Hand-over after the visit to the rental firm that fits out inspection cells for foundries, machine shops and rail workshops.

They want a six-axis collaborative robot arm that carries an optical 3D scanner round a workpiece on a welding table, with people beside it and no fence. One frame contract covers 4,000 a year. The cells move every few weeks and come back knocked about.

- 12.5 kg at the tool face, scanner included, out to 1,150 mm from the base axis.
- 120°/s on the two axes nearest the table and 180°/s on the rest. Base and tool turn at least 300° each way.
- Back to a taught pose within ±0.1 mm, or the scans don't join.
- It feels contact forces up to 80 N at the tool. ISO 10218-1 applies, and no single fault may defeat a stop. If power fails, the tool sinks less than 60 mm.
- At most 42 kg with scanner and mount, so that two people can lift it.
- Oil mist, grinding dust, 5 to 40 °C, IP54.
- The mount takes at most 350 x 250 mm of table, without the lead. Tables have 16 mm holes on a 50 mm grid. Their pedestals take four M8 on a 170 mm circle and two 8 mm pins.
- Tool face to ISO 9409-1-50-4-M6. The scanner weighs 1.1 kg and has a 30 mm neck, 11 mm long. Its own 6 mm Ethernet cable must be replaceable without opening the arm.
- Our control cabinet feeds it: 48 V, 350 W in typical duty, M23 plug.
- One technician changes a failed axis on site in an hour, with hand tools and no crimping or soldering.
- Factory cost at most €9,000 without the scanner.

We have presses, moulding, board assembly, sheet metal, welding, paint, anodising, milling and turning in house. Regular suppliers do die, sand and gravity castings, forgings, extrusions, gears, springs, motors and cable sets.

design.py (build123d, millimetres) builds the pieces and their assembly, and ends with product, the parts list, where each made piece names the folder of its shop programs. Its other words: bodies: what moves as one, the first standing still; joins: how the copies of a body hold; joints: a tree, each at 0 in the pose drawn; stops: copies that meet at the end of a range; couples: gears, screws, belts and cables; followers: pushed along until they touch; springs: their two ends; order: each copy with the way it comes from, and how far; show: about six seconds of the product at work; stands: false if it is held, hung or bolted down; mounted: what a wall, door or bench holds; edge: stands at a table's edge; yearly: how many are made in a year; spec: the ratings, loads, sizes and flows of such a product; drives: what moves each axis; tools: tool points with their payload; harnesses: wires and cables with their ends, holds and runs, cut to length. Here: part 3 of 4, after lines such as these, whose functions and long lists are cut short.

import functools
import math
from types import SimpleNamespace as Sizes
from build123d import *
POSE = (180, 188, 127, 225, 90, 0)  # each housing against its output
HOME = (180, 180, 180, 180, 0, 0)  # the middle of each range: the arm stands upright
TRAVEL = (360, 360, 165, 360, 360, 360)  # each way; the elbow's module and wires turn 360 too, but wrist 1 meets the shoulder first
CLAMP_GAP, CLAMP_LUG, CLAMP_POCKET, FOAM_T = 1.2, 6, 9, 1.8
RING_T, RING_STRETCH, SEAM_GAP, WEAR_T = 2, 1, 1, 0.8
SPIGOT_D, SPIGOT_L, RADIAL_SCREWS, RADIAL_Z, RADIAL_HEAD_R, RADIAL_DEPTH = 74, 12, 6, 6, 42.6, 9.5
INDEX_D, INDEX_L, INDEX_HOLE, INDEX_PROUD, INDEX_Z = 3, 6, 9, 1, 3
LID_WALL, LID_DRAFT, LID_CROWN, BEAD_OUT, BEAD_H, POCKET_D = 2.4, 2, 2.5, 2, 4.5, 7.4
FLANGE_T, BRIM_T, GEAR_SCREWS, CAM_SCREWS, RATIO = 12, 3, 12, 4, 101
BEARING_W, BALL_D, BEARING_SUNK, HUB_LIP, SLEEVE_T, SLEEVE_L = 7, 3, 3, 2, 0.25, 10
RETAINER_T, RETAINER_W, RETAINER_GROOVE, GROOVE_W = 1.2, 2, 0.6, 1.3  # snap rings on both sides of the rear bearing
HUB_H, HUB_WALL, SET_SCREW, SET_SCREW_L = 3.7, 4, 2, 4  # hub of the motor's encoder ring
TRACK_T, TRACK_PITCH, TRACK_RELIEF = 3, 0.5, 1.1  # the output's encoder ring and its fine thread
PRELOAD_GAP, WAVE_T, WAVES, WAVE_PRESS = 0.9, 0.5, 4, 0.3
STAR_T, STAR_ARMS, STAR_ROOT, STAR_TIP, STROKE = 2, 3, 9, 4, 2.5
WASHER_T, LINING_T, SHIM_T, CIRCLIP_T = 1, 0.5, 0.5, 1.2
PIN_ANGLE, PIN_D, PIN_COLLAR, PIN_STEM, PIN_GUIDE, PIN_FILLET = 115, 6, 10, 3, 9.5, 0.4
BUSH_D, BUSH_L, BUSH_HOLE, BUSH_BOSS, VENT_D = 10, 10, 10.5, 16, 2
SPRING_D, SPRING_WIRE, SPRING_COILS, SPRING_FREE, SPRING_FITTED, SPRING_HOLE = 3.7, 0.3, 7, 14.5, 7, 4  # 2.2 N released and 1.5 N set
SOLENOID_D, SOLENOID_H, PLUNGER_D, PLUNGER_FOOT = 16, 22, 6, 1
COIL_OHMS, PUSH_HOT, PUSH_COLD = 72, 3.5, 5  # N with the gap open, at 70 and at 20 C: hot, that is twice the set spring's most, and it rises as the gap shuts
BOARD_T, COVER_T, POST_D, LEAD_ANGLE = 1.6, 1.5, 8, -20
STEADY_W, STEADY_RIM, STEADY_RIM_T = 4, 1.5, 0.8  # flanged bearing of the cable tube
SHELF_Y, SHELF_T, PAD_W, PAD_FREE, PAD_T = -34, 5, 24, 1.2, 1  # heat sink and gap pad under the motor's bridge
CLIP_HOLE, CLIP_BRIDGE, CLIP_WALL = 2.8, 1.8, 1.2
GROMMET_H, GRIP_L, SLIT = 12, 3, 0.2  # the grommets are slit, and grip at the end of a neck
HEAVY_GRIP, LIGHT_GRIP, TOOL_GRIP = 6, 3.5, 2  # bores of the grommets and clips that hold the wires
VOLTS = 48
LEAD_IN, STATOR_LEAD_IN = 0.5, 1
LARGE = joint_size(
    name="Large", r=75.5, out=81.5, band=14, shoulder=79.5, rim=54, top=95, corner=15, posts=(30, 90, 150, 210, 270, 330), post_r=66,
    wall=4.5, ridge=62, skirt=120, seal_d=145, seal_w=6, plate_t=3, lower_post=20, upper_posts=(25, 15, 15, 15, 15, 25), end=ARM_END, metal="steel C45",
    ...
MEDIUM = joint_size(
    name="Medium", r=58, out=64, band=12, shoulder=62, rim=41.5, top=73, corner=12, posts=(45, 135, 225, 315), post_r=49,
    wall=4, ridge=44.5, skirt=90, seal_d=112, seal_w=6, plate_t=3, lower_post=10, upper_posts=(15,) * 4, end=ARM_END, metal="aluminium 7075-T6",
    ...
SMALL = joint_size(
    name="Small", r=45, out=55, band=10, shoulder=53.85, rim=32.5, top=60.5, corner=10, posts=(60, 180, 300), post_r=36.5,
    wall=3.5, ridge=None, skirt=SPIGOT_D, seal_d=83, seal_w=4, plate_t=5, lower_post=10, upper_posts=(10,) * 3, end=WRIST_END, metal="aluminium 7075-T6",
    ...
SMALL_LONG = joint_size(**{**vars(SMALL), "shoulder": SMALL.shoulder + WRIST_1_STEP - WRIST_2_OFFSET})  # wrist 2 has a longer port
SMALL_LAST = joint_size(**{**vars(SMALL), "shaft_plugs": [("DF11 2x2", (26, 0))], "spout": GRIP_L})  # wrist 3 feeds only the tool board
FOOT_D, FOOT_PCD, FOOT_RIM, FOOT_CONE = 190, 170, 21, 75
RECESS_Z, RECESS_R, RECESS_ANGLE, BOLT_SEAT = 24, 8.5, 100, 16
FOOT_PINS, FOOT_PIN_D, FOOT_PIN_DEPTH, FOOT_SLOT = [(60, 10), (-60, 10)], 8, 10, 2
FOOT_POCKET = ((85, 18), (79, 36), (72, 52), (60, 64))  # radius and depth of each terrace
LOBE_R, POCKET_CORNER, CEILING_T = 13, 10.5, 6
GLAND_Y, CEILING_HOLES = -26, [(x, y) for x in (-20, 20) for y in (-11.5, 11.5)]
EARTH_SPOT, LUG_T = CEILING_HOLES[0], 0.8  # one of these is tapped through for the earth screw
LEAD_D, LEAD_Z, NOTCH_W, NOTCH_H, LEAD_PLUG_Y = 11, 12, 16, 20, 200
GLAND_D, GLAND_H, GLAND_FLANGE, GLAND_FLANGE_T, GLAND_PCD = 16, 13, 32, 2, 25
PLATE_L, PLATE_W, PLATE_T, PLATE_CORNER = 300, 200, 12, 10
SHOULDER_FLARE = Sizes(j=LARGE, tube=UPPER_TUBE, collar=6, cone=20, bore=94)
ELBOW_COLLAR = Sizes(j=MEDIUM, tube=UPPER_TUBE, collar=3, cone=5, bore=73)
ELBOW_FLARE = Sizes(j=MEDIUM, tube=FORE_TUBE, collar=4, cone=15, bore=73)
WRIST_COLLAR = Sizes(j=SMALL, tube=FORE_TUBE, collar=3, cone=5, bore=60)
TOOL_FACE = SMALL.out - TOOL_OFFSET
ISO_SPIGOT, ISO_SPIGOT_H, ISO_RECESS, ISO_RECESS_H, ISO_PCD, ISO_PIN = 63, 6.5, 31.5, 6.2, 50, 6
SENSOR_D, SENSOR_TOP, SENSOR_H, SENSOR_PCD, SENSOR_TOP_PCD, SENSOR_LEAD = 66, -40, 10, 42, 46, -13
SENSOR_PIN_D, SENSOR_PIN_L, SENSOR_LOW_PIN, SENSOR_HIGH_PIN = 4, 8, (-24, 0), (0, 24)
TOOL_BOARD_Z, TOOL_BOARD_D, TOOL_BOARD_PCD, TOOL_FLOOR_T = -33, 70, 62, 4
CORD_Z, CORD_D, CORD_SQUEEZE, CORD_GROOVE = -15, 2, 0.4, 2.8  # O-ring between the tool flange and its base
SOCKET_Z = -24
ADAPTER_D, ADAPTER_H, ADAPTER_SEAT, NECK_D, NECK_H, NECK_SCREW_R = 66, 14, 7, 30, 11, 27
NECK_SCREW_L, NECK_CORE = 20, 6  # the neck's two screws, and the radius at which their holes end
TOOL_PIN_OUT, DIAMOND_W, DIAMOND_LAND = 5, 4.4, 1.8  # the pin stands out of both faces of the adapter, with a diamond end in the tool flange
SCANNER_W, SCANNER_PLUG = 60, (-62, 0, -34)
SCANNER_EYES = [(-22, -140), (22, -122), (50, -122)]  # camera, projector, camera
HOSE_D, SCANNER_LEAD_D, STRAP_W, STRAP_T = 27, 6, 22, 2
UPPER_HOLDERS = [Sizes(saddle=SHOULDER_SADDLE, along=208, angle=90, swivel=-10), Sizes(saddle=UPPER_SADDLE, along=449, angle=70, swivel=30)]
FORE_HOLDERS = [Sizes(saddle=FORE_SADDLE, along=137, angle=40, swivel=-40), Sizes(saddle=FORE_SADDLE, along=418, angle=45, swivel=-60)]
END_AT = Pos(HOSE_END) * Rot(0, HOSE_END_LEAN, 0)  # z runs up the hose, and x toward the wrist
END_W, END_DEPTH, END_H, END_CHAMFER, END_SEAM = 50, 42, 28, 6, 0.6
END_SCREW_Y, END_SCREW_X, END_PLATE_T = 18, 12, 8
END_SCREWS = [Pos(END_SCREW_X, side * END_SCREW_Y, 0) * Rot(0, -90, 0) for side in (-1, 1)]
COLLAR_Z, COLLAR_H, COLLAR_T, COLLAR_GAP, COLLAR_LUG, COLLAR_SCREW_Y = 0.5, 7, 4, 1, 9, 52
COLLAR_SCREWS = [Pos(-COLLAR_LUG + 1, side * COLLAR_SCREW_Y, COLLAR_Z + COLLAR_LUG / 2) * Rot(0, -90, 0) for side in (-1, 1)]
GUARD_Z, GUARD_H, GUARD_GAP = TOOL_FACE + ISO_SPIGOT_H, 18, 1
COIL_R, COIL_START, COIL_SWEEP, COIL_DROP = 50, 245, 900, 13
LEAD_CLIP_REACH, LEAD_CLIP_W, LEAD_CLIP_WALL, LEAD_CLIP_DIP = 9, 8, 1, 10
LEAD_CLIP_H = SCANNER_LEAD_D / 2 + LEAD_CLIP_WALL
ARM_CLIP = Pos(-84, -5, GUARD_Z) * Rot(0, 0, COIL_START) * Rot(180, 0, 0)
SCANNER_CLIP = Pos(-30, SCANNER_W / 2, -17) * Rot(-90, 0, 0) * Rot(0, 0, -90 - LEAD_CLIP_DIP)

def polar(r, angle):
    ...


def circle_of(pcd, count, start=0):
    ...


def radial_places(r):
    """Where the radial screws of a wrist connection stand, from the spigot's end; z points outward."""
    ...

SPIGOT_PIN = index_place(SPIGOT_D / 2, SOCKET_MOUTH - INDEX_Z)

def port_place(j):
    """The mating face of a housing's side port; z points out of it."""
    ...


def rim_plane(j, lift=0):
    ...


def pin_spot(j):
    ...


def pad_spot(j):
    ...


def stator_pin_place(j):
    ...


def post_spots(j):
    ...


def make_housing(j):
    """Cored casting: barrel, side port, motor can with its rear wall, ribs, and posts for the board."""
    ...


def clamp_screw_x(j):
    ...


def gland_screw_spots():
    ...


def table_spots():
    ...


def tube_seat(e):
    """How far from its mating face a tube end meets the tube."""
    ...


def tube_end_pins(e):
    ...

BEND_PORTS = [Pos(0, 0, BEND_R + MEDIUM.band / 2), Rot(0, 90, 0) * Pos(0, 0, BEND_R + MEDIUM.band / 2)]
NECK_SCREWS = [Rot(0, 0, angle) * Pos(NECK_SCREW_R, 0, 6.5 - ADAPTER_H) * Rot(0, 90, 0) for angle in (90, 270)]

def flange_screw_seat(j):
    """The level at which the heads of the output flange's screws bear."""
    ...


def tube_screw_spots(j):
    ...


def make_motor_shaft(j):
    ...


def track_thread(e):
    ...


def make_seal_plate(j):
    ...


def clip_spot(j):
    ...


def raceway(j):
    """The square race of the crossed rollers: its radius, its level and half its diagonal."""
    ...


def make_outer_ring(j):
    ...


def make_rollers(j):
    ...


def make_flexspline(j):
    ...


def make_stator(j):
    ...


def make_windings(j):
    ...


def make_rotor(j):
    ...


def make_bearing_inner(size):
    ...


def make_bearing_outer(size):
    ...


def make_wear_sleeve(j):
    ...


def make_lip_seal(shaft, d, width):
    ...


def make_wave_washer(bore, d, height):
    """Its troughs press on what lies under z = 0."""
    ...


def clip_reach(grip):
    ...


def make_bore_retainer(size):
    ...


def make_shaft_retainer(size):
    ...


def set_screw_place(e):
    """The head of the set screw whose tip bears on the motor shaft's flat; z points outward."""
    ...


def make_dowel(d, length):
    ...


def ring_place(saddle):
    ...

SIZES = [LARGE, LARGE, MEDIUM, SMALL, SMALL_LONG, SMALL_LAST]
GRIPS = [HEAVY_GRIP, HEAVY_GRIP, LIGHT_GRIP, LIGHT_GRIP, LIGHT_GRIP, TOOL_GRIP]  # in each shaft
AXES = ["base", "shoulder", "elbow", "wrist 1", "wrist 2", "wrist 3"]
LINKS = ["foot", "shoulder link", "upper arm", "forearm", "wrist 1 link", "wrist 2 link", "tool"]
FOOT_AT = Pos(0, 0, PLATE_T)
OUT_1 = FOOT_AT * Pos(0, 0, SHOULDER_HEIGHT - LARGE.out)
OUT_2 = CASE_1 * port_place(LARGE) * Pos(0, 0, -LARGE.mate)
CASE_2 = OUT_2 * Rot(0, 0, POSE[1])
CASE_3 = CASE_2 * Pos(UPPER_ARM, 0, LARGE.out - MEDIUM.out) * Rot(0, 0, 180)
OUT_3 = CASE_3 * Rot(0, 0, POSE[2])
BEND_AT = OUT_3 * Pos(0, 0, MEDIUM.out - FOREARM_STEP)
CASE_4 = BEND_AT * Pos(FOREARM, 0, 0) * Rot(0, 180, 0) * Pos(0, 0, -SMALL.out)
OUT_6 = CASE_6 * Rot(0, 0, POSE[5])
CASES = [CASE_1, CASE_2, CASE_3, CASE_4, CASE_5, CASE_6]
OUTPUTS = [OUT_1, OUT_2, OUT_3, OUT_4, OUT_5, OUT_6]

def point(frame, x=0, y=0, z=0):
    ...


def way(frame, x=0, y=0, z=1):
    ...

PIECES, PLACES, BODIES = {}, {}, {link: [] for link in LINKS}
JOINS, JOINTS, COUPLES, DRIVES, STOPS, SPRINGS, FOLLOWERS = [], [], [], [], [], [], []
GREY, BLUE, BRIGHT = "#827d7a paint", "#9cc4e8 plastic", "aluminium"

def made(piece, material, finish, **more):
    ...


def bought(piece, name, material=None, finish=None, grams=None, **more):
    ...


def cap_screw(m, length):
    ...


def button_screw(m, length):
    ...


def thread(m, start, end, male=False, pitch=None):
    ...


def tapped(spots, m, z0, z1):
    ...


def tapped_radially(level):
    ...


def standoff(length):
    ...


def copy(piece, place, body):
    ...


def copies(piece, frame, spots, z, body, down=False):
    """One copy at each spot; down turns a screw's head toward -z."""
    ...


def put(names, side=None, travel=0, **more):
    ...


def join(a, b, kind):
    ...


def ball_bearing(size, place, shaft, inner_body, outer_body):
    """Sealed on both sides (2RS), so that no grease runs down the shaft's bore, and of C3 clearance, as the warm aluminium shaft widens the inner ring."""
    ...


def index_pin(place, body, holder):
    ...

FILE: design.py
def joint_module(k):
    """Joint k with all that its housing holds; gives its main copies and its steps of assembly."""
    j, case, out, axis = SIZES[k], CASES[k], OUTPUTS[k], AXES[k]
    e, g, m, s, size = j.end, j.gear, j.motor, j.discs, j.name
    fixed, turning = (LINKS[k + 1], LINKS[k]) if k < 2 else (LINKS[k], LINKS[k + 1])  # base and shoulder ride on their own outputs
    spinning, slipping, sliding, pushing, up, down = f"{axis} rotor", f"{axis} brake star", f"{axis} brake pin", f"{axis} plunger", way(case), way(case, z=-1)

    gear_spots, ring_spots, cam_spots = circle_of(g.pcd, GEAR_SCREWS, j.gear_start), circle_of(g.ring_pcd, GEAR_SCREWS, 15), circle_of(g.cam_pcd, CAM_SCREWS, 45)
    housing = copy(made("Long housing" if j is SMALL_LONG else f"{size} housing", "aluminium A356", GREY,
                        threads=tapped(gear_spots, g.screw, j.seat, j.web) + tapped(post_spots(j), 3, j.board, j.board - 7)), case, fixed)

    # Motor and its shaft, which the rear bearing locates both ways: each of its rings lies between a shoulder and a snap ring. The wave washer in front preloads it.
    # The shaft is pressed into that bearing while a sleeve backs the inner ring from the lid end
    motor = f"frameless torque motor {m.d} x {m.stack}, bore {m.bore}, {m.torque} N m continuous, wound for 48 V and {m.rpm} rpm"
    key = index_pin(case * stator_pin_place(j), fixed, housing)
    stator = copy(bought(f"{size} stator", motor, "laminated silicon steel", "steel", m.grams[0]), case, fixed)
    windings = copy(bought(f"{size} windings", motor, "copper, potted", "copper", m.grams[1]), case, fixed)
    rotor = copy(bought(f"{size} rotor", motor, "steel ring with neodymium magnets", "nickel", m.grams[2]), case, spinning)
    shaft = copy(made(f"{size} motor shaft", "aluminium 7075-T6", BRIGHT, threads=tapped(cam_spots, 3, j.race, j.race + 7)), case, spinning)
    land = copy(bought(f"{size} wear sleeve", f"seal wear sleeve {j.land[0]} x {SLEEVE_L}, wall {SLEEVE_T}, hard coated to 60 HRC", "stainless steel", "ground steel", round(0.06 * j.land[0], 1)),
                case * Pos(0, 0, j.sleeve), spinning)
    rear = ball_bearing(j.rear, case * Pos(0, 0, j.bearing), shaft, spinning, fixed)
    retainers = [copy(bought(f"{size} {kind} retainer", f"flat wire snap ring for a {d} mm {kind}, {RETAINER_W} x {RETAINER_T}, groove {d + out_by * 2 * RETAINER_GROOVE:g} x {GROOVE_W}", "spring steel", "blackened steel", round(0.058 * d, 1)),
                      case * Pos(0, 0, z), body) for kind, d, out_by, z, body in (("bore", j.rear[1], 1, j.bearing, fixed), ("shaft", j.rear[0], -1, j.bearing + BEARING_W, spinning))]
    plate = copy(made(f"{size} seal plate", "aluminium 6061-T6", BRIGHT), case, fixed)
    seal = copy(bought(f"{size} shaft seal", f"rotary shaft seal {j.land[0]} x {j.land[1]} x 4, nbr", "rubber NBR", "black rubber", 4), case * Pos(0, 0, j.seat + j.plate_t - 1) * Rot(180, 0, 0), fixed)
    join(stator, housing, "glue")
    join(rotor, shaft, "glue")
    join(land, shaft, "press")
    join(rear[1], housing, "glue")  # retaining compound
    join(retainers[0], housing, "snap")
    join(retainers[1], shaft, "snap")
    join(plate, housing, "glue")  # flange sealant round its rim
    join(seal, plate, "press")

    # Reducer: the flexspline is held, the rigid ring is the output
    gear = "strain wave reducer, high-torque hat unit {} with crossed roller bearing, 100 to 1, flange {}, {} N m average, {} peak, {} momentary".format(g.frame, g.d, *g.limits)
    outer = copy(bought(f"{size} outer ring", gear, "bearing steel", "grey steel", g.grams[0]), case, fixed)
    rollers = copy(bought(f"{size} crossed rollers", gear, "bearing steel", "ground steel", g.grams[1]), case, fixed)
    flexspline = copy(bought(f"{size} flexspline", gear, "alloy steel", "bright steel", g.grams[2]), case, fixed)
    ring = copy(bought(f"{size} circular spline", gear, "bearing steel", "bright steel", g.grams[3], threads=tapped(ring_spots, g.screw, j.face, j.race - 0.5)), out, turning)
    cam = copy(bought(f"{size} wave generator", gear, "bearing steel", "bright steel", g.grams[4]), case, spinning)
    gear_screws = copies(cap_screw(g.screw, g.long), case, gear_spots, j.race, fixed, down=True)
    cam_screws = copies(cap_screw(3, 10), case, cam_spots, j.race - 4, spinning, down=True)
    lip = copy(bought(f"{size} output seal", f"rotary shaft seal {j.skirt} x {j.seal_d} x {j.seal_w}, nbr, moulded to size", "rubber NBR", "black rubber", round(g.d * j.seal_w / 30)), case * Pos(0, 0, LEAD_IN), fixed)
    join(lip, housing, "press")

    # Output flange and cable tube; the front bearing is pressed on by its inner ring, with the shaft backed through the open lid end
    flange = copy(made(f"{size} output flange", j.metal, "blackened steel" if j is LARGE else BRIGHT,
                       threads=tapped(tube_screw_spots(j), 3, j.nose, j.pocket) + ([] if j.ridge else tapped_radially(j.mate))), out, turning)
    front = ball_bearing(j.front, case * Pos(0, 0, j.face - BEARING_W), shaft, spinning, turning)
    preload = copy(bought(f"{size} preload washer", f"wave spring washer {j.front[1] - 0.4} x {j.front[1] - 6} x {WAVE_T}, 70 N at {PRELOAD_GAP} high", "spring steel", "bright steel", 1, flexible=True),
                   out * Pos(0, 0, j.face - BEARING_W) * Rot(180, 0, 0), turning)
    flange_screws = copies(cap_screw(g.screw, g.short), out, ring_spots, flange_screw_seat(j), turning, down=True)
    tube = copy(made(f"{size} cable tube", "aluminium 6061-T6", BRIGHT, threads=[thread(track_thread(e), (0, 0, j.tracks), (0, 0, j.tracks - TRACK_T + TRACK_RELIEF), True, TRACK_PITCH)]), out, turning)
    tube_screws = copies(button_screw(3, 6), out, tube_screw_spots(j), j.mouth, turning, down=True)

    # Brake: the pin's own spring sets it, and the solenoid pushes it clear; drawn released. The star slips between two linings, under the disc springs.
    pin_at = case * Pos(*pin_spot(j))
    spring_at, solenoid_at = pin_at * Pos(0, 0, j.deck - BUSH_HOLE), pin_at * Pos(0, 0, j.board + BOARD_T)
    guide = copy(bought("Pin bush", f"hardened bush DIN 179 A {PIN_D} x {BUSH_L}, outside {BUSH_D}", "hardened steel", "ground steel", 4), pin_at * Pos(0, 0, j.deck), fixed)
    spring = copy(made("Brake spring", "spring steel", "bright steel"), spring_at, fixed)
    pin = copy(made("Brake pin", "alloy steel 42CrMo4", "bright steel"), pin_at * Pos(0, 0, j.deck), sliding)
    star = copy(made(f"{e.name} brake star", "steel C45", "blackened steel"), case * Pos(0, 0, j.star), slipping)
    linings, clutch = [], []
    for place in (case * Pos(0, 0, j.washers[0]), case * Pos(0, 0, j.washers[1]) * Rot(180, 0, 0)):
        washer = copy(made(f"{e.name} brake washer", "steel C45", "blackened steel"), place, spinning)
        linings.append(copy(bought(f"{e.name} brake lining", f"friction facing {e.shaft + 1} x {e.hub} x {LINING_T}, dry, friction 0.3", "friction material", "#4a4036 plastic", round(e.hub / 60, 1)), place, spinning))
        join(linings[-1], washer, "glue")
        clutch.append([{"group": f"{washer} lined", "steps": [put(washer), put(linings[-1], way(place), 5)]}, put(f"@{washer} lined", up, 70)])
    discs = copy(bought(f"{size} brake discs", f"disc spring {s.d} x {s.bore} x {s.t}, {s.count} nested, {s.free} high free, {s.newtons} N at {s.fitted}", "spring steel", "blackened steel",
                        round(0.0062 * s.count * s.t * (s.d**2 - s.bore**2), 1)), case * Pos(0, 0, j.washers[1]), spinning)
    shim = copy(bought(f"{e.name} shim", f"shim ring {e.shaft} x {e.shim} x {SHIM_T}, steel, DIN 988", "steel", "bright steel", 1.5), case * Pos(0, 0, j.circlip - SHIM_T), spinning)
    circlip = copy(bought(f"{e.name} circlip", f"shaft circlip DIN 471 {e.shaft} x 1.2, groove {e.groove} x 1.3", "spring steel", "blackened steel", 1.5), case * Pos(0, 0, j.circlip), spinning)
    magnet = (f"tubular push solenoid {VOLTS} V, {VOLTS**2 / COIL_OHMS:g} W for 0.1 s and 1 W to hold, {SOLENOID_D} x {SOLENOID_H}, stroke {STROKE}, "
              f"at 70 C {PUSH_HOT} N with the gap open and 4 N holding, with four solder pins")
    solenoid = copy(bought("Brake solenoid", magnet, "zinc steel", "zinc steel", 25), solenoid_at, fixed)
    plunger = copy(bought("Solenoid plunger", magnet, "steel", "steel", 3.9), solenoid_at, pushing)
    join(guide, housing, "press")
    join(circlip, shaft, "snap")

    # Encoders and drive board; both rings unscrew, which frees the cable tube and the brake. The board is centred by its bearing on the cable tube before the standoffs are tightened
    motor_ring = copy(bought(f"{e.name} motor encoder ring", f"magnetic encoder ring {2 * e.outer_track + 5:g}, bore {e.shaft - 1}, absolute 18 bit, on a hub tapped M{SET_SCREW}", "steel", "blackened steel", e.shaft + 4,
                             threads=[thread(SET_SCREW, *(point(set_screw_place(e), z=z) for z in (0.5, 0.5 - SET_SCREW_L)), pitch=0.4)]), case * Pos(0, 0, j.tracks), spinning)
    screw_at = case * Pos(0, 0, j.tracks) * set_screw_place(e)
    set_screw = copy(bought("Set screw", f"ISO4026 M{SET_SCREW}x{SET_SCREW_L}"), screw_at, spinning)
    output_ring = copy(bought(f"{e.name} output encoder ring", f"magnetic encoder ring {2 * e.inner_track + 5:g}, absolute 19 bit, on a hub tapped M{track_thread(e)} x {TRACK_PITCH}", "steel", "blackened steel", e.tube - 4,
                              threads=[thread(track_thread(e), (0, 0, -TRACK_T), (0, 0, 0), pitch=TRACK_PITCH)]), out * Pos(0, 0, j.tracks), turning)
    pads = [copy(bought(f"{size} gap pad", f"thermal gap pad {PAD_W} x {j.pad_l} x {PAD_FREE}, 3 W/m K, insulating, tacky on one side", "silicone", "grey rubber", round(j.pad_l / 12, 1)),
                 case * Pos(*pad_spot(j), j.board - PAD_T), fixed)] if j.pad_l else []
    board = copy(made("Last drive board" if j is SMALL_LAST else f"{size} drive board", "FR4", "green"), case * Pos(0, 0, j.board), fixed)
    readers = copies(bought("Encoder reader", "off-axis magnetic encoder reader, SPI, 3.3 V, DFN 5 x 5", "plastic", "black plastic", 0.1), case, reader_spots(j), j.board, fixed)
    steady = [copy(bought(f"Bearing {e.steady[2]} {part}", f"flanged thin section bearing F{e.steady[2]}, {e.steady[0]} x {e.steady[1]} x {STEADY_W}, radial", "bearing steel", "ground steel", round(e.steady[0] / 8, 1)),
                   case * Pos(0, 0, j.board), body) for part, body in (("inner", turning), ("outer", fixed))]
    lower = [copy(standoff(j.lower_post), case * Rot(0, 0, a) * Pos(j.post_r, 0, j.board + BOARD_T), fixed) for a in j.posts]
    cover = copy(made(f"{size} cover plate", "aluminium 5052-H32", BRIGHT), case * Pos(0, 0, j.cover), fixed)
    grommet = copy(bought("Elbow wire grommet" if j is MEDIUM else f"Wire grommet {GRIPS[k]}", f"slit rubber strain relief grommet with a neck, for a {j.cover_hole} mm hole, bore {GRIPS[k]}, {COVER_T} mm panel",
                          "rubber", "black rubber", round(j.cover_hole**2 / 130, 1), flexible=True), case * Pos(0, 0, j.cover), fixed)
    spouts = [copy(bought("Tube grommet" if j is SMALL_LAST else f"{size} tube grommet", f"slit rubber push-in grommet for a {e.tube_bore} mm bore, bore {GRIPS[k]}, {j.spout} high", "rubber", "black rubber", round(e.tube_bore / 12, 1)),
                   out * Pos(0, 0, j.mouth), turning)] if j.spout else []
    grip = HEAVY_GRIP if j.ridge else LIGHT_GRIP
    clip_at = case * Pos(*clip_spot(j), j.board)
    clip = copy(bought(f"Wire clip {grip}", f"push-mount cable clip with a latch that opens, bore {grip}, for a {CLIP_HOLE} mm hole in a {BOARD_T} mm panel", "PA66", "white plastic", 0.2), clip_at, fixed)
    upper = [copy(standoff(length), case * Rot(0, 0, a) * Pos(j.post_r, 0, j.cover + COVER_T), fixed) for a, length in zip(j.posts, j.upper_posts)]
    join(steady[1], board, "glue")
    join(clip, board, "snap")
    for part in (*readers, solenoid):
        join(part, board, "solder")
    for pad in pads:
        join(pad, housing, "glue")
    for spout in spouts:
        join(spout, tube, "press")

    # Lid
    gasket = copy(made(f"{size} lid gasket", "foam", "black foam"), case * rim_plane(j).location, fixed)
    lid = copy(made(f"{size} lid", "PC-ABS", BLUE), case, fixed)
    lid_screws = [copy(button_screw(3, 8), case * Pos(*spot, boss + LID_WALL), fixed) for spot, boss in zip(post_spots(j), j.bosses)]
    join(gasket, lid, "glue")

    zero = HOME[k] - POSE[k]
    JOINTS.append({"name": axis, "type": "hinge", "on": LINKS[k], "moves": LINKS[k + 1], "at": point(case, z=raceway(j)[1]), "axis": up, "range": [zero - TRAVEL[k], zero + TRAVEL[k]]})
    JOINTS.append({"name": spinning, "type": "hinge", "on": fixed, "moves": spinning, "at": point(case, z=j.bearing + BEARING_W / 2), "axis": up})
    JOINTS.append({"name": slipping, "type": "hinge", "on": spinning, "moves": slipping, "at": point(case, z=j.star + STAR_T / 2), "axis": up, "holds_by": [linings[1], star]})
    JOINTS.append({"name": pushing, "type": "slide", "on": fixed, "moves": pushing, "at": point(solenoid_at, z=5), "axis": up, "range": [0, STROKE]})
    JOINTS.append({"name": sliding, "type": "slide", "on": fixed, "moves": sliding, "at": point(pin_at, z=j.deck - 3), "axis": up, "range": [0, STROKE]})
    COUPLES.append({"follows": spinning, "drive": axis, "ratio": -RATIO if k < 2 else RATIO, "between": [cam, flexspline if k < 2 else ring], "unit": True})
    DRIVES.append({"joint": axis, "by": [stator, rotor], "rated": j.rated, "peak": j.peak, "speed": j.speed, "brake": True})
    DRIVES.append({"joint": pushing, "by": [solenoid, plunger], "rated": PUSH_HOT, "peak": PUSH_COLD, "speed": 500})
    STOPS.extend({"joint": pushing, "at": at, "between": [plunger, solenoid]} for at in (0, STROKE))
    FOLLOWERS.append({"joint": sliding, "between": [pin, plunger], "toward": 1})
    SPRINGS.append({"copy": spring, "from": [fixed, point(spring_at)], "to": [sliding, point(spring_at, z=SPRING_FITTED)]})

    deep = j.board + 20
    steps = [
        put(housing), put(key, way(case, 1, 0, 0), 60), put(guide, up, 70), put(rear, down, deep), put(retainers[0], down, deep), put([stator, windings], down, deep),
        {"group": f"{axis} shaft", "steps": [put(shaft), put(land, down, 50), put(rotor, up, 70)]}, put(f"@{axis} shaft", down, deep), put(retainers[1], up, 70),
        put(plate, down, 60), put(seal, down, 60), put([outer, rollers, flexspline, ring, cam], down, 60), put(gear_screws, down, 60), put(cam_screws, down, 40),
        put(lip, down, 20), put(front, down, 20), {"group": f"{axis} flange", "steps": [put(flange), put(preload, up, 20)]}, put(f"@{axis} flange", down, 25),
        put(flange_screws, down, 30), put(tube, down, deep), put(tube_screws, down, 15),
        put(spring, up, 80), put(pin, up, 80), *clutch[0], put(star, up, 70), *clutch[1], put(discs, up, 70), put(shim, up, 70), put(circlip, up, 70),
        put(motor_ring, up, 70), put(set_screw, way(screw_at), 20), put(output_ring, up, 70), *(put(pad, up, 60) for pad in pads),
        {"group": f"{axis} board", "steps": [put(board), put(readers, down, 5), put([solenoid, plunger], up, 10), put(steady, down, 10), put(clip, up, 10)]}, put(f"@{axis} board", up, 60),
        put(lower, up, 60), put(cover, up, 60), put(upper, up, 60), put(grommet, up, 60), *(put(spout, down, 15) for spout in spouts)]
    closing = [{"group": f"{axis} lid", "steps": [put(lid), put(gasket, down, 10)]}, put(f"@{axis} lid", up, 70), put(lid_screws, up, 30)]
    return Sizes(housing=housing, flange=flange, board=board, windings=windings, cover=cover, group={"group": f"{axis} joint", "steps": steps}, closing=closing,
                 grommet={"by": grommet, "at": point(case, z=j.cover + GROMMET_H - GRIP_L / 2), "along": up, "after": grommet},
                 spout=[{"by": spout, "at": point(out, z=j.mouth - j.spout + GRIP_L / 2), "along": up, "after": spout} for spout in spouts],
                 clip={"by": clip, "at": point(clip_at, clip_reach(grip), 0, BOARD_T / 2), "along": up})


def reader_spots(j):
    """The motor's ring has one reader; the output's has two, opposite each other, so that a shift to the side cancels."""
    return [(-j.end.inner_track, 0), (0, j.end.outer_track), (j.end.inner_track, 0)]


def flat_ring(j, place, body):
    return copy(made(f"{j.name} flat ring", "rubber NBR", "black rubber"), place, body)


def clamped(j, seam, body, flanges, turns=False):
    """The steps that close a clamped connection at its mating face. The screws are tightened to CLAMP_TORQUE, with equal gaps; the flat ring centres itself between its lips."""
    steps, screws = [], []
    for side in (seam, seam * Rot(0, 0, 180)):
        x = clamp_screw_x(j)
        half = copy(made(f"{j.name} clamp half", "aluminium 7075-T6", BRIGHT, threads=[thread(5, (-x, CLAMP_GAP / 2, 0), (-x, 12, 0))]), side, body)
        pad = copy(made("Clamp seal", "foam", "black foam"), side * Pos(x, CLAMP_GAP / 2, 0) * Rot(90, 0, 0), body)
        join(pad, half, "glue")
        for flange in flanges:
            join(half, flange, "clamp")
        steps += [{"group": f"{half} sealed", "steps": [put(half), put(pad, way(side, 0, -1, 0), 5)]}, put(f"@{half} sealed", way(side, 0, 1, 0), j.r + 10)]
        screws.append(put(copy(cap_screw(5, 16), side * Pos(x, CLAMP_LUG, 0) * Rot(-90, 0, 0), body), way(side, 0, 1, 0), 50))
    return [*steps, *screws, put(flat_ring(j, seam * Pos(0, 0, turns * SEAM_GAP / 2), body), in_place="opened")]


def screwed(seam, body, socket):
    """The steps that close a screwed connection; seam is the end of its spigot."""
    places = [seam * place for place in radial_places(RADIAL_HEAD_R)]
    steps = [put(copy(bought("Countersunk screw M4x12", "ISO10642 M4x12"), place, body), way(place), 15) for place in places]
    ring = flat_ring(SMALL, seam * Pos(0, 0, RADIAL_Z), body)
    join(ring, socket, "press")  # it is stretched on
    return [*steps, put(ring, in_place="opened")]


def spigot_steps(k):
    """The wear ring goes over the output of wrist joint k, and then its index pin goes in."""
    ring, place = copy(made("Wear ring", "PTFE", "white plastic"), OUTPUTS[k] * Pos(0, 0, -SEAM_GAP), LINKS[k + 1]), OUTPUTS[k] * Pos(0, 0, SMALL.mate) * SPIGOT_PIN
    return [put(ring, way(OUTPUTS[k], z=-1), 20), put(index_pin(place, LINKS[k + 1], JOINT[k].flange), way(place, z=-1), 15)]


def arm_tube(name, body, first, second):
    """A tube with its two bonded ends, each given as name, sizes and place; gives the three copies and the group."""
    ends, steps = [], []
    for piece, e, place in (first, second):
        ends.append(copy(made(piece, "aluminium 6061-T6", BRIGHT, **({} if e.j.ridge else {"threads": tapped_radially(0)})), place, body))
        pins = [put(index_pin(place * pin, body, ends[-1]), way(place * pin, z=-1), 15) for pin in tube_end_pins(e)]
        steps.append([put(ends[-1]), *pins])
    tube = copy(made(name, "aluminium 6063-T6", BRIGHT), first[2] * Pos(0, 0, tube_seat(first[1])), body)
    for end in ends:
        join(tube, end, "glue")
    far = f"{name} end".lower()
    return ends[0], tube, ends[1], {"group": name.lower(), "steps": [*steps[0], put(tube, way(first[2]), 40), {"group": far, "steps": steps[1]}, put(f"@{far}", way(first[2]), 40)]}


def hose_holders(name, holders, start, body, tube):
    """The strapped holders on a tube whose axis is z of start; gives their steps and their holds on the hose."""
    kit, steps, holds = f"conduit holder {HOSE_D} with a swivel ring and a hook-and-loop strap", [], []
    for h in holders:
        place = start * Pos(0, 0, h.along) * Rot(0, 0, h.angle)
        ring_at = place * ring_place(h.saddle) * Rot(h.swivel, 0, 0)
        strap = copy(bought(f"{name} strap", kit, "fabric", "black fabric", 12), place, body)
        holder = copy(bought(h.saddle.piece, kit, "PA6", "black plastic", 16), place, body)
        ring = copy(bought("Hose ring", kit, "PA6", "black plastic", 21), ring_at, body)
        join(strap, tube, "tie")  # drawn tight and closed by hook and loop
        steps += [put(strap, in_place="wound"), put([holder, ring], way(place, 1, 0, 0), 20)]
        holds.append({"by": ring, "at": point(ring_at), "along": way(ring_at)})
    return steps, holds


def lead_clip(place, body):
    """A clip of the scanner's lead, screwed down at a place; gives its steps and its hold."""
    clip = copy(bought("Lead clip", f"screw-mount cable clip with a latch that opens, bore {SCANNER_LEAD_D}", "PA66", "black plastic", 0.4), place, body)
    screw = copy(button_screw(3, 8), place * Pos(0, 0, 2 * LEAD_CLIP_WALL), body)
    return [put(clip, way(place), 10), put(screw, way(place), 15)], {"by": clip, "at": point(place, LEAD_CLIP_REACH, 0, LEAD_CLIP_H), "along": way(place, 0, 1, 0)}

JOINT = [joint_module(k) for k in range(6)]
UP, DOWN = [0, 0, 1], [0, 0, -1]

# Plate and foot
BOLT_SPOTS = circle_of(FOOT_PCD, 4, 45)
CEILING = FOOT_POCKET[-1][1]
plate = copy(made("Mounting plate", "aluminium 6061-T6", BRIGHT, threads=tapped(BOLT_SPOTS, 8, PLATE_T, 0)), Pos(), "foot")
table_bolts = copies(bought("Table bolt", "ball-lock clamping bolt for a 16 mm welding table", "steel", "blackened steel", 110), Pos(), table_spots(), PLATE_T, "foot")
foot_pins = copies(bought("Foot pin", "ISO2338 8x16"), Pos(), FOOT_PINS, PLATE_T - 9, "foot")
foot = copy(made("Foot", "aluminium 6061-T6", BRIGHT, threads=tapped([EARTH_SPOT, *gland_screw_spots()], 3, CEILING, CEILING + CEILING_T)), FOOT_AT, "foot")
earth_screw = copy(button_screw(3, 6), FOOT_AT * Pos(*EARTH_SPOT, CEILING + CEILING_T + LUG_T), "foot")
gland = copy(bought("Cable gland", f"flanged brass cable gland with a face seal, for a {GLAND_D} mm hole and three M3 on {GLAND_PCD}, cable 8 to 12 mm", "brass", "nickel", 25),
             FOOT_AT * Pos(0, GLAND_Y, CEILING) * Rot(180, 0, 0), "foot")
gland_screws = copies(cap_screw(3, 8), FOOT_AT, gland_screw_spots(), CEILING - GLAND_FLANGE_T, "foot", down=True)
grommet = copy(bought("Lead grommet", "slit cable entry grommet 16 x 20, cable 11 mm", "rubber", "black rubber", 5), FOOT_AT * Pos(0, FOOT_D / 2 + 3, 0), "foot")
ferrite = copy(bought("Ferrite", "snap-on ferrite sleeve 24 x 26, cable 11 mm", "ferrite", "black plastic", 35), FOOT_AT * Pos(0, 48, LEAD_Z) * Rot(-90, 0, 0), "foot")
lead_plug = copy(bought("Lead plug", "M23 cable plug, 7 pins, 20 A", "brass", "nickel", 110), Pos(0, LEAD_PLUG_Y, 14) * Rot(-90, 0, 0), "foot")
for dowel in foot_pins:
    join(dowel, plate, "press")
join(ferrite, plate, "rests")  # it is snapped round the lead, which keeps it in place

# The lead goes into the foot, and the gland is tightened, while the foot's underside is still open
ORDER = [put(plate), put(table_bolts, UP, 20), put(foot_pins, UP, 20),
         {"group": "foot", "steps": [put(foot), put(gland, DOWN, 80), put(gland_screws, DOWN, 80), put(earth_screw, UP, 40), put(grommet, DOWN, 25), put(lead_plug, DOWN, 30), put(ferrite, DOWN, 30)]}, put("@foot", UP, 40),
         put(copies(cap_screw(8, 25), FOOT_AT, BOLT_SPOTS, BOLT_SEAT, "foot"), UP, 110)]

# Base and shoulder
ORDER += [JOINT[0].group, put("@base joint", UP, 30), *clamped(LARGE, OUT_1 * Pos(0, 0, LARGE.mate), "foot", (foot, JOINT[0].flange), True)]
ORDER += [JOINT[1].group, put("@shoulder joint", way(OUT_2), 30), *clamped(LARGE, OUT_2 * Pos(0, 0, LARGE.mate), LINKS[1], (JOINT[0].housing, JOINT[1].flange), True)]

# Upper arm and elbow
PORT_2, PORT_3, PORT_4, BEND_OUT = CASE_2 * port_place(LARGE), CASE_3 * port_place(MEDIUM), CASE_4 * port_place(SMALL), BEND_AT * BEND_PORTS[1]
shoulder_flare, upper_tube, elbow_collar, group = arm_tube("Upper tube", "upper arm", ("Shoulder flare", SHOULDER_FLARE, PORT_2), ("Elbow collar", ELBOW_COLLAR, PORT_3))
ORDER += [group, put("@upper tube", way(PORT_2), 30), *clamped(LARGE, PORT_2, "upper arm", (JOINT[1].housing, shoulder_flare))]
ORDER += [JOINT[2].group, put("@elbow joint", way(PORT_2), 30), *clamped(MEDIUM, PORT_3, "upper arm", (JOINT[2].housing, elbow_collar))]

# Forearm
bend = copy(made("Elbow bend", "aluminium A356", GREY), BEND_AT, "forearm")
ORDER += [put(bend, way(OUT_3, z=-1), 30), *clamped(MEDIUM, OUT_3 * Pos(0, 0, MEDIUM.mate), "forearm", (bend, JOINT[2].flange), True)]
elbow_flare, fore_tube, wrist_collar, group = arm_tube("Forearm tube", "forearm", ("Elbow flare", ELBOW_FLARE, BEND_OUT), ("Wrist collar", WRIST_COLLAR, PORT_4))
ORDER += [group, put("@forearm tube", way(BEND_OUT), 30), *clamped(MEDIUM, BEND_OUT, "forearm", (bend, elbow_flare))]

# Wrist
ORDER += [JOINT[3].group, put("@wrist 1 joint", way(BEND_OUT), 30), *screwed(PORT_4, "forearm", JOINT[3].housing)]
for k in (3, 4):
    ORDER += [*spigot_steps(k), JOINT[k + 1].group, put(f"@{AXES[k + 1]} joint", way(OUTPUTS[k], z=-1), 30), *screwed(OUTPUTS[k] * Pos(0, 0, SMALL.mate), LINKS[k + 1], JOINT[k + 1].housing)]

# Tool mount
SENSOR_LOW, SENSOR_HIGH, TOOL_BOARD_SPOTS = circle_of(SENSOR_PCD, 4, 22.5), circle_of(SENSOR_TOP_PCD, 4, 67.5), circle_of(TOOL_BOARD_PCD, 3, 60)
SOCKET_AT, TOOL_FLOOR, inward, outward = OUT_6 * Pos(SMALL.r, 0, SOCKET_Z) * Rot(0, 90, 0), SENSOR_TOP - SENSOR_H, way(OUT_6), way(OUT_6, z=-1)
tool_flange = copy(made("Tool flange", "aluminium 6061-T6", BRIGHT, threads=tapped(circle_of(ISO_PCD, 4, 45), 6, TOOL_FACE, TOOL_FLOOR) + tapped(SENSOR_LOW, 4, TOOL_FLOOR, TOOL_FLOOR - 7.3)
                        + [thread(8, (SMALL.r, 0, SOCKET_Z), (SMALL.r - 4, 0, SOCKET_Z), pitch=1)]), OUT_6, "tool")
sensor = copy(bought("Force sensor", "six-axis force and torque sensor, 300 N, 30 N m, 5 V", "aluminium", "aluminium", 105, threads=tapped(SENSOR_HIGH, 4, 0, -7.5)), OUT_6 * Pos(0, 0, SENSOR_TOP), "tool")
sensor_base = copy(made("Sensor base", "aluminium 6061-T6", BRIGHT, threads=tapped(TOOL_BOARD_SPOTS, 3, TOOL_BOARD_Z, SENSOR_TOP)), OUT_6, "tool")
tool_seal = copy(bought("Tool seal", f"ORING {2 * (SMALL.r - 4 - CORD_D)}x{CORD_D}"), OUT_6 * Pos(0, 0, CORD_Z), "tool")
tool_board = copy(made("Tool board", "FR4", "green"), OUT_6 * Pos(0, 0, TOOL_BOARD_Z), "tool")
tool_socket = copy(bought("Tool socket", "circular connector M8 A, 8 pins, panel, with leads, 30 V, 1.5 A", "brass", "nickel", 6, threads=[thread(8, (0, 0, 0), (0, 0, -8), True, 1)]), SOCKET_AT, "tool")
socket_cap = copy(bought("Socket cap", "push-on dust cap for an M8 connector", "rubber", "black rubber", 0.5), SOCKET_AT, "tool")
sensor_pins = [copy(bought("Sensor pin", f"ISO2338 {SENSOR_PIN_D}x{SENSOR_PIN_L}"), OUT_6 * Pos(*spot, face - SENSOR_PIN_L / 2), "tool") for spot, face in ((SENSOR_LOW_PIN, TOOL_FLOOR), (SENSOR_HIGH_PIN, SENSOR_TOP))]
join(socket_cap, tool_socket, "press")
for dowel, holder in zip(sensor_pins, (tool_flange, sensor_base)):
    join(dowel, holder, "press")
ORDER += [*spigot_steps(5), {"group": "tool mount", "steps": [
    put(tool_flange), put(sensor_pins[0], inward, 50), put(sensor, inward, 50), put(copies(cap_screw(4, 12), OUT_6, SENSOR_LOW, SENSOR_TOP - 4.3, "tool"), inward, 50),
    {"group": "sensor base", "steps": [put(sensor_base), put(sensor_pins[1], outward, 15), put(tool_seal, in_place="opened")]},
    put("@sensor base", inward, 50), put(copies(button_screw(4, 10), OUT_6, SENSOR_HIGH, SENSOR_TOP + TOOL_FLOOR_T, "tool"), inward, 50),
    put(tool_board, inward, 40), put(copies(button_screw(3, 8), OUT_6, TOOL_BOARD_SPOTS, TOOL_BOARD_Z + BOARD_T, "tool"), inward, 45), put(tool_socket, way(SOCKET_AT), 15),
    put(socket_cap, way(SOCKET_AT), 15)]},
    put("@tool mount", outward, 30), *screwed(OUT_6 * Pos(0, 0, SMALL.mate), "tool", sensor_base)]
for module in JOINT:
    ORDER += module.closing

# Scanner and hose
ADAPTER_AT = OUT_6 * Pos(0, 0, TOOL_FACE)
SCANNER_AT = ADAPTER_AT * Pos(0, 0, -ADAPTER_H)
SCANNER_PLUG_AT = SCANNER_AT * Pos(SCANNER_PLUG) * Rot(0, -90, 0)
SCANNER = "optical 3D scanner with two cameras and a projector, Gigabit Ethernet with PoE+, 48 V 20 W"
END_HOLDER, HOSE_END_AT = f"conduit end holder {HOSE_D} with strain relief comb, on a wrist bracket for {2 * SMALL.r} mm", OUT_6 * END_AT
collar_threads = [thread(4, *(point(END_AT * place, z=END_SCREW_X - x) for x in (END_DEPTH / 2, END_DEPTH / 2 + END_PLATE_T))) for place in END_SCREWS]
collar = copy(bought("Hose collar", END_HOLDER, "PA6", "black plastic", 80, threads=[*collar_threads, thread(3, point(ARM_CLIP), point(ARM_CLIP, z=-7))]), OUT_6, "wrist 2 link")
back_threads = [thread(4, point(place, z=1 - COLLAR_LUG - COLLAR_GAP / 2), point(place, z=2 - 2 * COLLAR_LUG)) for place in COLLAR_SCREWS]
collar_back = copy(bought("Collar back", END_HOLDER, "PA6", "black plastic", 6, threads=back_threads), OUT_6, "wrist 2 link")
hose_clamp = copy(bought("Hose clamp", END_HOLDER, "PA6", "black plastic", 22), HOSE_END_AT, "wrist 2 link")
clamp_cap = copy(bought("Hose clamp cap", END_HOLDER, "PA6", "#4a4b4f plastic", 22), HOSE_END_AT, "wrist 2 link")
adapter = copy(made("Scanner adapter", "aluminium 6061-T6", "black anodised aluminium"), ADAPTER_AT, "tool")
tool_pin = copy(bought("Tool pin", f"locating pin {ISO_PIN} x {ADAPTER_H + 2 * TOOL_PIN_OUT} with a diamond end, hardened", "steel", "ground steel", 5),
                SCANNER_AT * Pos(ISO_PCD / 2, 0, -TOOL_PIN_OUT), "tool")
neck_threads = [thread(5, *(point(Pos(0, 0, ADAPTER_H) * place, z=z) for z in (NECK_D / 2 - NECK_SCREW_R, NECK_CORE - NECK_SCREW_R))) for place in NECK_SCREWS]
scanner = [copy(bought("Scanner case", SCANNER, "aluminium", "#26272b paint", 620, threads=[*neck_threads, thread(3, point(SCANNER_CLIP), point(SCANNER_CLIP, z=-7))]), SCANNER_AT, "tool"),
           copy(bought("Scanner cap", SCANNER, "aluminium", "#b4b2ae paint", 65), SCANNER_AT, "tool"),
           copy(bought("Scanner board", SCANNER, "FR4", "green", 45), SCANNER_AT * Pos(5, 0, -22), "tool"),
           *(copy(bought("Scanner optic", SCANNER, "aluminium", "black plastic", 120), SCANNER_AT * Pos(x, 0, z), "tool") for x, z in SCANNER_EYES)]
scanner_plug = copy(bought("Scanner plug", "screened push-pull Ethernet plug, 8 pins, 60 V, 1 A", "plastic", "#8c1c22 plastic", 15), SCANNER_PLUG_AT, "tool")
for half in (collar, collar_back):
    join(half, JOINT[5].housing, "clamp")
join(clamp_cap, hose_clamp, "snap")
join(tool_pin, adapter, "press")
upper_steps, upper_holds = hose_holders("Upper arm", UPPER_HOLDERS, PORT_2 * Pos(0, 0, -LARGE.port), "upper arm", upper_tube)
fore_steps, fore_holds = hose_holders("Forearm", FORE_HOLDERS, BEND_AT * Rot(0, 90, 0), "forearm", fore_tube)
arm_clip_steps, arm_clip = lead_clip(OUT_6 * ARM_CLIP, "wrist 2 link")
scanner_clip_steps, scanner_clip = lead_clip(SCANNER_AT * SCANNER_CLIP, "tool")
front = way(HOSE_END_AT, -1, 0, 0)
ORDER += [put(collar, outward, 70), put(collar_back, way(OUT_6, 1, 0, 0), 15),
          put([copy(cap_screw(4, 16), OUT_6 * place, "wrist 2 link") for place in COLLAR_SCREWS], way(OUT_6, -1, 0, 0), 25),
          put(hose_clamp, front, 20), put([copy(cap_screw(4, 16), HOSE_END_AT * place, "wrist 2 link") for place in END_SCREWS], front, 35), *arm_clip_steps,
          {"group": "adapter", "steps": [put(adapter), put(tool_pin, inward, 25)]}, put("@adapter", outward, 20),
          put(copies(cap_screw(6, 16), ADAPTER_AT, circle_of(ISO_PCD, 4, 45), -ADAPTER_SEAT, "tool", down=True), outward, 30),
          {"group": "scanner", "steps": [put(scanner), *scanner_clip_steps]}, put("@scanner", outward, 30),
          *(put(copy(cap_screw(5, NECK_SCREW_L), ADAPTER_AT * place, "tool"), way(ADAPTER_AT * place), 40) for place in NECK_SCREWS),
          *upper_steps, *fore_steps, put(scanner_plug, way(SCANNER_PLUG_AT), 15), put(clamp_cap, front, 30)]

# Supply: 48 V from the control box, which holds the brake chopper and a 16 A fuse. It gives 615 W (12.8 A) without end and 19 A for seconds, and the controller
# shares this among the axes. It comes through the lead's M23 plug, and goes from board to board, twisted with the RS-485 joint bus; the lead's earth core ends on the foot.
# In the foot each 1.5 mm2 core is welded to three fine wires, which end in the plug for the base joint.
# As far as the elbow each pole has six AWG24 silicone wires (6.9 A each, 25 A together in the bundle) and six contacts. A slow 5 A fuse on the elbow's board guards
# the wrists' three AWG26 a pole (4.6 A each, 11 A together), and 1 A on the last board the tool's AWG28.
# Each drive board steps 48 V down to 12 V for its gate drivers, and that to 3.3 V, 0.15 A for its two processors and its three encoder readers.
# Motor: three leads to J3, from the board's three-phase bridge. Brake solenoid (48 V, 0.67 A to release) and encoder readers are soldered to the board.
# The tool board makes 24 V, 0.6 A for the tool socket (J2, J3), and 5 V, 0.1 A for the force sensor (J4).
# The stop buttons act in the control box, in category 1: the drives ramp down, the brakes are set, and the 48 V is cut.
# A turning motor keeps its board alive, so on each board a second processor with its own reader checks the first. Either alone stops the bridge and drops the brake,
# when they disagree, the axis leaves its travel or the control box's telegram stays away for 4 ms. Both keep the axis's angle and turn in memory that needs no power.
# The arm carries no mains
# The scanner has its own Ethernet cable, which also feeds it, in the hose outside the arm.
CHAIN_AMPS = (12.8, 12.8, 12.8, 5, 5, 3.5, 0.4)
CHAIN_GAUGES = (24, 24, 24, 26, 26, 26, 28)
FUSED_STAGES = {3: "+48V_WRIST", 6: "+48V_TOOL"}
TOOL_NETS = ["+48V", "GND", "BUS_A", "BUS_B"]
COLOURS = {"+48V": "red", "GND": "black", "BUS_A": "white", "BUS_B": "blue"}


def chain_nets(plug, bus=True):
    """The pins of a two-row plug between the boards: supply in one row, ground in the other, and the bus pair at the far end."""
    strands = int(plug[-1]) - bus
    return [*["+48V"] * strands, *["BUS_A"] * bus, *["GND"] * strands, *["BUS_B"] * bus]


def arch(j):
    """The level at which wires turn over, between the plugs and the lid."""
    return min(j.board + 44, j.out + j.top - 8)


def shaft_side(k, *lengths):
    """From the plugs J1 and J5 over to the grommet on the axis. They pass the cable tube one after the other."""
    j, case, ends, runs, pins = SIZES[k], CASES[k], {}, [], []
    for ref, (plug, (x, y)), length in zip(("J1", "J5"), j.shaft_plugs, lengths):
        ends[ref] = {"board": JOINT[k].board, "ref": ref, "keyed": "by size, and like ones by the keys of their black and natural housings"}
        runs.append([ref, length, point(case, 0.7 * x, 0.7 * y, arch(j)), point(case, 0.25 * x, 0.25 * y, arch(j) + 2), "shaft"])
        pins += [(net, f"{ref}.{pin}") for pin, net in enumerate(chain_nets(plug, ref == "J1"), 1)]
    return Sizes(ends=ends, holds={"shaft": JOINT[k].grommet}, runs=runs, pins=pins)


def port_side(k, name, length, after):
    """From the plug J2 over to the clip in the board's notch, and down to the side port."""
    j, case = SIZES[k], CASES[k]
    (x, y), edge = j.port_plug[1], j.notch[0] + 4
    return Sizes(ends={name: {"board": JOINT[k].board, "ref": "J2", "after": after}}, holds={f"{name} clip": {**JOINT[k].clip, "after": after}},
                 runs=[[name, length, point(case, (x + edge) / 2, (y + j.clip_y) / 2, min(arch(j), j.board + 36)), f"{name} clip"]],
                 pins=[(net, f"{name}.{pin}") for pin, net in enumerate(chain_nets(j.port_plug[0]), 1)],
                 way=[point(case, j.inside + 2, 0, j.out + 3), point(case, edge + 3, j.clip_y, j.board - 12)], clip=f"{name} clip")


def loom(stage, name, after, first, runs, second, **holds):
    """Supply and bus from one board to the next: a finished wire set, with plugs at both ends."""
    wires = [[f"{FUSED_STAGES[stage]}>{net}" if net == "+48V" and stage in FUSED_STAGES else net, start, end, f"AWG{CHAIN_GAUGES[stage]} silicone {COLOURS[net]}",
              0.06 if "BUS" in net else round(CHAIN_AMPS[stage] / [other for other, _ in first.pins].count(net), 2)]
             for (net, start), (_, end) in zip(*(sorted(side.pins, key=lambda pin: pin[0]) for side in (first, second)))]
    return {"name": name, "after": after, "ends": {**first.ends, **second.ends}, "holds": {**first.holds, **holds, **second.holds},
            "runs": [{"via": via, "cover": "twisted"} for via in (*first.runs, *runs, *second.runs)], "wires": wires}


def shaft_loom(stage, name, k, lengths, twist, tail, far):
    """The wire set of joint k, which is fitted and tested with it. A grommet holds it at each end of the shaft, so that only the straight stretch between them twists."""
    return loom(stage, name, JOINT[k].cover, shaft_side(k, *lengths), [["shaft", twist, "mouth"], ["mouth", *tail]], far, mouth=JOINT[k].spout[0])


def motor_leads(k, length):
    j, case = SIZES[k], CASES[k]
    root, x, (plug_x, y) = j.motor.d / 2 - 4.5, (j.notch[0] + j.inside) / 2 - 1, j.phase_plug[1]
    lead = {"on": JOINT[k].windings, "by": "lead", "at": point(case, *polar(root, LEAD_ANGLE), j.back - 1.5), "out": way(case), "row": way(case, *polar(1, LEAD_ANGLE + 90), 0), "pitch": 3.7 if j is LARGE else 3}
    points = [*(point(case, *polar(root + 10, LEAD_ANGLE), z) for z in (j.deck - 2, j.deck + 8)), point(case, x, 0.6 * y, j.board), point(case, x, 0.5 * y, j.board + 15),
              point(case, (plug_x + x) / 2, 0.75 * y, min(arch(j), j.board + (44 if j.ridge else 30)))]
    rating = {"amps": 13} if j is MEDIUM else {}  # Mini-Fit Plus contacts
    return {"name": f"{AXES[k]} motor".capitalize(), "after": f"@{AXES[k]} board", "ends": {"motor": lead, "drive": {"board": JOINT[k].board, "ref": "J3", "fitted_in_place": True, **rating}},
            "runs": [["motor", length, *points, "drive"]],
            "wires": [[f"PHASE_{phase}", f"motor.{n}", f"drive.{pin}", f"AWG{j.motor.awg} silicone {colour}", j.steady_amps]
                      for n, (phase, pin, colour) in enumerate(zip("UVW", j.poles, ("yellow", "blue", "brown")), 1)]}


def tool_leads(name, unit, branches):
    """A unit's leads; each branch is a plug on the tool board, its length, its points and its cores."""
    cores = [(ref, pin, *core) for ref, _, _, wires in branches for pin, core in enumerate(wires, 1)]
    return {"name": name, "after": tool_socket, "ends": {"unit": {**unit, "by": "lead", "row": way(OUT_6, 0, 1, 0), "pitch": 0.9}, **{ref: {"board": tool_board, "ref": ref} for ref, *_ in branches}},
            "runs": [["unit", length, *(point(OUT_6, *p) for p in points), ref] for ref, length, points, _ in branches],
            "wires": [[net, f"unit.{n}", f"{ref}.{pin}", f"AWG28 PTFE {colour}", amps] for n, (ref, pin, net, colour, amps) in enumerate(cores, 1)]}


FLOOR_AT = FOOT_AT * Pos(0, 0, CEILING + CEILING_T)
FOOT_PLUG = {"on": foot, "by": LARGE.port_plug[0], "at": point(FLOOR_AT, 0, 30, 4), "row": [0, 1, 0]}  # it lies on the floor of the foot's cup
FOOT_WAYS = list(enumerate(chain_nets(LARGE.port_plug[0]), 1))
LEAD_CORES = ["+48V", "+48V", "GND", "GND"]
BASE_LEAD = {
    "name": "Base lead", "after": ferrite,
    "ends": {"plug": {"on": lead_plug, "drawn": lead_plug, "by": "M23 7", "at": [0, LEAD_PLUG_Y, 14], "out": [0, -1, 0]},
             "strip": {"by": "strip", "at": point(FLOOR_AT, 0, GLAND_Y, 1), "along": UP},
             "earth": {"on": earth_screw, "by": "ring M3", "at": point(FLOOR_AT, *EARTH_SPOT), "out": [0, -1, 0], "row": UP},
             "splice": {"by": "splice", "at": point(FLOOR_AT, 40, -4, 9), "along": [0, 1, 0]},
             "joint": {**FOOT_PLUG, "out": [1, 0, 0], "mates": "Base shaft.foot", "fitted_in_place": True}},
    "holds": {"grommet": {"by": grommet, "at": point(FOOT_AT, 0, FOOT_D / 2 - 5.5, LEAD_Z), "along": [0, -1, 0]}, "gland": {"by": gland, "at": point(FOOT_AT, 0, GLAND_Y, CEILING - 6), "along": UP}},
    "runs": [["plug", 115, "grommet", 144, point(FOOT_AT, 0, GLAND_Y + 44, LEAD_Z), point(FOOT_AT, 0, GLAND_Y + 12, LEAD_Z + 12), "gland", 13, "strip"],
             ["strip", 65, point(FLOOR_AT, 12, GLAND_Y - 4, 13), point(FLOOR_AT, 32, GLAND_Y + 2, 10), "splice"],
             {"via": ["splice", 65, point(FLOOR_AT, 37, 20, 7), point(FLOOR_AT, 25, 30, 4), "joint"], "cover": "twisted"},
             ["strip", 40, point(FLOOR_AT, -10, GLAND_Y - 6, 12), "earth"]],
    "cables": [{"kind": "5x1.5 + 2x0.34 robot cable, the pair twisted in foil", "d": LEAD_D, "from": "plug", "to": "strip",
                "cores": [*([net, str(pin), str(pin), f"{COLOURS[net]} 1.5 mm2", CHAIN_AMPS[0] / 2] for pin, net in enumerate(LEAD_CORES, 1)),
                          ["BUS_A", "5", "5", "white 0.34 mm2", 0.06], ["BUS_B", "6", "6", "blue 0.34 mm2", 0.06], ["PE", "7", "7", "green-yellow 1.5 mm2", 0]]}],
    "wires": [*([net, f"strip.{core}", f"splice.{core}", f"1.5 mm2 flex {COLOURS[net]}", CHAIN_AMPS[0] / 2] for core, net in enumerate(LEAD_CORES, 1)),
              *([net, f"splice.{n // 3 + 1}", f"joint.{pin}", f"AWG22 silicone {COLOURS[net]}", round(CHAIN_AMPS[0] / 6, 2)] for n, (pin, net) in enumerate(p for p in FOOT_WAYS if p[1] in LEAD_CORES)),
              *([net, f"strip.{core}", f"joint.{pin}", f"0.34 mm2 flex {COLOURS[net]}", 0.06] for core, (pin, net) in enumerate((p for p in FOOT_WAYS if "BUS" in p[1]), 5)),
              ["PE", "strip.7", "earth.1", "1.5 mm2 flex green-yellow"]]}

# The hose follows every axis over its whole range. For base and shoulder it hangs in a loop over the table's rear edge, under which the cell holds its end
# It ends on the housing of wrist 3, and the lead alone goes on to the turning tool
# Its bow at the elbow and its arch over wrists 1 and 2 have the length for the whole range, though a cell that uses less of it would strap them shorter
COIL = [point(OUT_6, *polar(COIL_R, COIL_START + angle), GUARD_Z - LEAD_CLIP_H - COIL_DROP * angle / COIL_SWEEP) for angle in range(0, COIL_SWEEP - 30, 30)]
SCANNER_HOSE = {
    "name": "Scanner hose", "after": scanner_plug,
    "ends": {"cell": {"by": "open", "at": [40, 190, -80], "out": [-0.9, 0.3, 0.2]},
             "scanner": {"on": scanner[1], "drawn": scanner_plug, "by": "push-pull 8", "at": point(SCANNER_PLUG_AT, z=28), "out": way(SCANNER_PLUG_AT)}},
    "holds": {"upper 1": upper_holds[0], "upper 2": upper_holds[1], "fore 1": fore_holds[0], "fore 2": fore_holds[1],
              "clamp": {"by": clamp_cap, "at": point(HOSE_END_AT), "along": way(HOSE_END_AT, z=-1), "after": clamp_cap}, "arm clip": arm_clip, "scanner clip": scanner_clip},
    "runs": [{"via": ["cell", 1660, [-180, 245, -120], [-345, 350, -250], [-370, 570, -255], [-250, 620, -80], [-165, 465, 75], [-150, 265, 205], "upper 1", 250, "upper 2",
                      440, [-70, 120, 700], [15, 80, 755], [45, 35, 845], "fore 1", 325, "fore 2",
                      945, [-90, -170, 1305], [-180, -235, 1450], [-225, -410, 1455], [-195, -520, 1315], "clamp"], "cover": "conduit 20"},
             ["clamp", 62, "arm clip", 940, *COIL, "scanner clip", 190, *(point(OUT_6, *p) for p in ((-90, 38, -88), (-135, 30, -98), (-130, 5, -112))), "scanner"]],
    "cables": [{"kind": "black Cat6 robot cable, four twisted pairs, screened", "d": SCANNER_LEAD_D, "from": "cell", "to": "scanner", "amps": 0.5}]}

# A joint comes off after its clamps or screws and the plugs on both its sides: J2 under a lid, the pair in the foot, or J1 of the tool board. The loops in foot and tool mount
# let these be plugged before the seam is shut. No contact leaves its housing for this, as grommets and clips open and the plugs pass tubes and notches.
# A full turn twists the AWG24 by 2300 degrees a metre, the AWG26 by 2900 and the AWG28 by 3100; they bear 2547, 3097 and 3697.
TUBE_MOUTH = OUT_6 * Pos(0, 0, SMALL.mouth)
IN_FOOT = Sizes(ends={"foot": {**FOOT_PLUG, "out": [-1, 0, 0], "mates": "Base lead.joint", "after": "@base joint"}}, holds={}, runs=[], pins=[(net, f"foot.{pin}") for pin, net in FOOT_WAYS])
IN_TOOL = Sizes(ends={"tool": {"board": tool_board, "ref": "J1"}}, holds={}, runs=[], pins=[(net, f"tool.{pin}") for pin, net in enumerate(TOOL_NETS, 1)])
IN_BASE, IN_SHOULDER, IN_ELBOW = port_side(0, "base", 70, "@shoulder joint"), port_side(1, "shoulder", 70, "@upper tube"), port_side(2, "elbow", 54, "@elbow joint")
IN_WRIST = [port_side(k, "next", 43, f"@{AXES[k]} joint") for k in (3, 4, 5)]

HARNESSES = [
    BASE_LEAD,
    shaft_loom(0, "Base shaft", 0, (75, 70), 163, [110, *(point(FLOOR_AT, *p) for p in ((-10, 3, 6), (-32, 8, 6), (-37, 22, 5), (-25, 30, 4))), "foot"], IN_FOOT),
    shaft_loom(1, "Base to shoulder", 1, (75, 70), 163, [60, *IN_BASE.way, IN_BASE.clip], IN_BASE),
    loom(2, "Upper arm", "@upper tube", IN_SHOULDER, [[IN_SHOULDER.clip, 590, *IN_SHOULDER.way[::-1], point(PORT_2, z=60), point(PORT_3, z=60), *IN_ELBOW.way, IN_ELBOW.clip]], IN_ELBOW),
    loom(3, "Forearm", JOINT[2].cover, shaft_side(2, 55),
         [["shaft", 745, *(point(CASE_3, z=z) for z in (MEDIUM.board, MEDIUM.seat, MEDIUM.mate - 3)), point(BEND_AT, 18, 0, 18), point(BEND_OUT), point(PORT_4, z=60), *IN_WRIST[0].way, IN_WRIST[0].clip]], IN_WRIST[0]),
    shaft_loom(4, "Wrist 1 to 2", 3, (39, 39), 129, [41, IN_WRIST[1].way[-1], IN_WRIST[1].clip], IN_WRIST[1]),
    shaft_loom(5, "Wrist 2 to 3", 4, (39, 39), 129, [33, IN_WRIST[2].way[-1], IN_WRIST[2].clip], IN_WRIST[2]),
    shaft_loom(6, "Wrist 3 to tool", 5, (45,), 121, [75, *(point(TUBE_MOUTH, *polar(r, angle), -7) for r, angle in ((12, 60), (24, 80), (24, 115), (13, 145))), "tool"], IN_TOOL),
    *(motor_leads(k, length) for k, length in enumerate((110, 110, 92, 88, 88, 88))),
    # The socket's two plugs pass its threaded hole one after the other
    tool_leads("Tool socket", {"on": tool_socket, "at": point(SOCKET_AT, z=-8), "out": way(SOCKET_AT, z=-1)}, [
        ("J2", 31, [(24, 6, SOCKET_Z + 7)], [("AI2", "white", 0.01), ("AI3", "brown", 0.01), ("DI1", "green", 0.01), ("DI0", "yellow", 0.01), ("+24V", "grey", 0.6)]),
        ("J3", 31, [(24, -6, SOCKET_Z + 7)], [("DO1", "pink", 0.3), ("DO0", "blue", 0.3), ("GND", "red", 0.6)])]),
    tool_leads("Force sensor", {"on": sensor, "at": point(OUT_6, SENSOR_LEAD, 0, SENSOR_TOP), "out": inward}, [
        ("J4", 35, [(SENSOR_LEAD, 0, TOOL_BOARD_Z + 6), (SENSOR_LEAD - 5, 0, TOOL_BOARD_Z + 14)], [("+5V", "red", 0.1), ("GND", "black", 0.1), ("FT_TX", "white", 0.01), ("FT_RX", "green", 0.01)])]),
    SCANNER_HOSE]


def placed(piece, shape):
    return [place * shape for place in PLACES[piece]]


if __name__ == "__main__":
    assembly = Compound(children=[
        *placed("Large housing", make_housing(LARGE)),  # Large housing
        *placed("Index pin", make_dowel(INDEX_D, INDEX_L)),  # Index pin
        *placed("Large stator", make_stator(LARGE)),  # Large stator
        *placed("Large windings", make_windings(LARGE)),  # Large windings
        *placed("Large rotor", make_rotor(LARGE)),  # Large rotor
        *placed("Large motor shaft", make_motor_shaft(LARGE)),  # Large motor shaft
        *placed("Large wear sleeve", make_wear_sleeve(LARGE)),  # Large wear sleeve
        *placed("Large preload washer", make_wave_washer(LARGE.front[1] - 6, LARGE.front[1] - 0.4, PRELOAD_GAP)),  # Large preload washer
        *placed("Bearing 6808 inner", make_bearing_inner(LARGE.rear)),  # Bearing 6808 inner
        *placed("Bearing 6808 outer", make_bearing_outer(LARGE.rear)),  # Bearing 6808 outer
        *placed("Large bore retainer", make_bore_retainer(LARGE.rear)),  # Large bore retainer
        *placed("Large shaft retainer", make_shaft_retainer(LARGE.rear)),  # Large shaft retainer
        *placed("Large seal plate", make_seal_plate(LARGE)),  # Large seal plate
        *placed("Large shaft seal", make_lip_seal(*LARGE.land, 4)),  # Large shaft seal
        *placed("Large outer ring", make_outer_ring(LARGE)),  # Large outer ring
        *placed("Large crossed rollers", make_rollers(LARGE)),  # Large crossed rollers
        *placed("Large flexspline", make_flexspline(LARGE)),  # Large flexspline
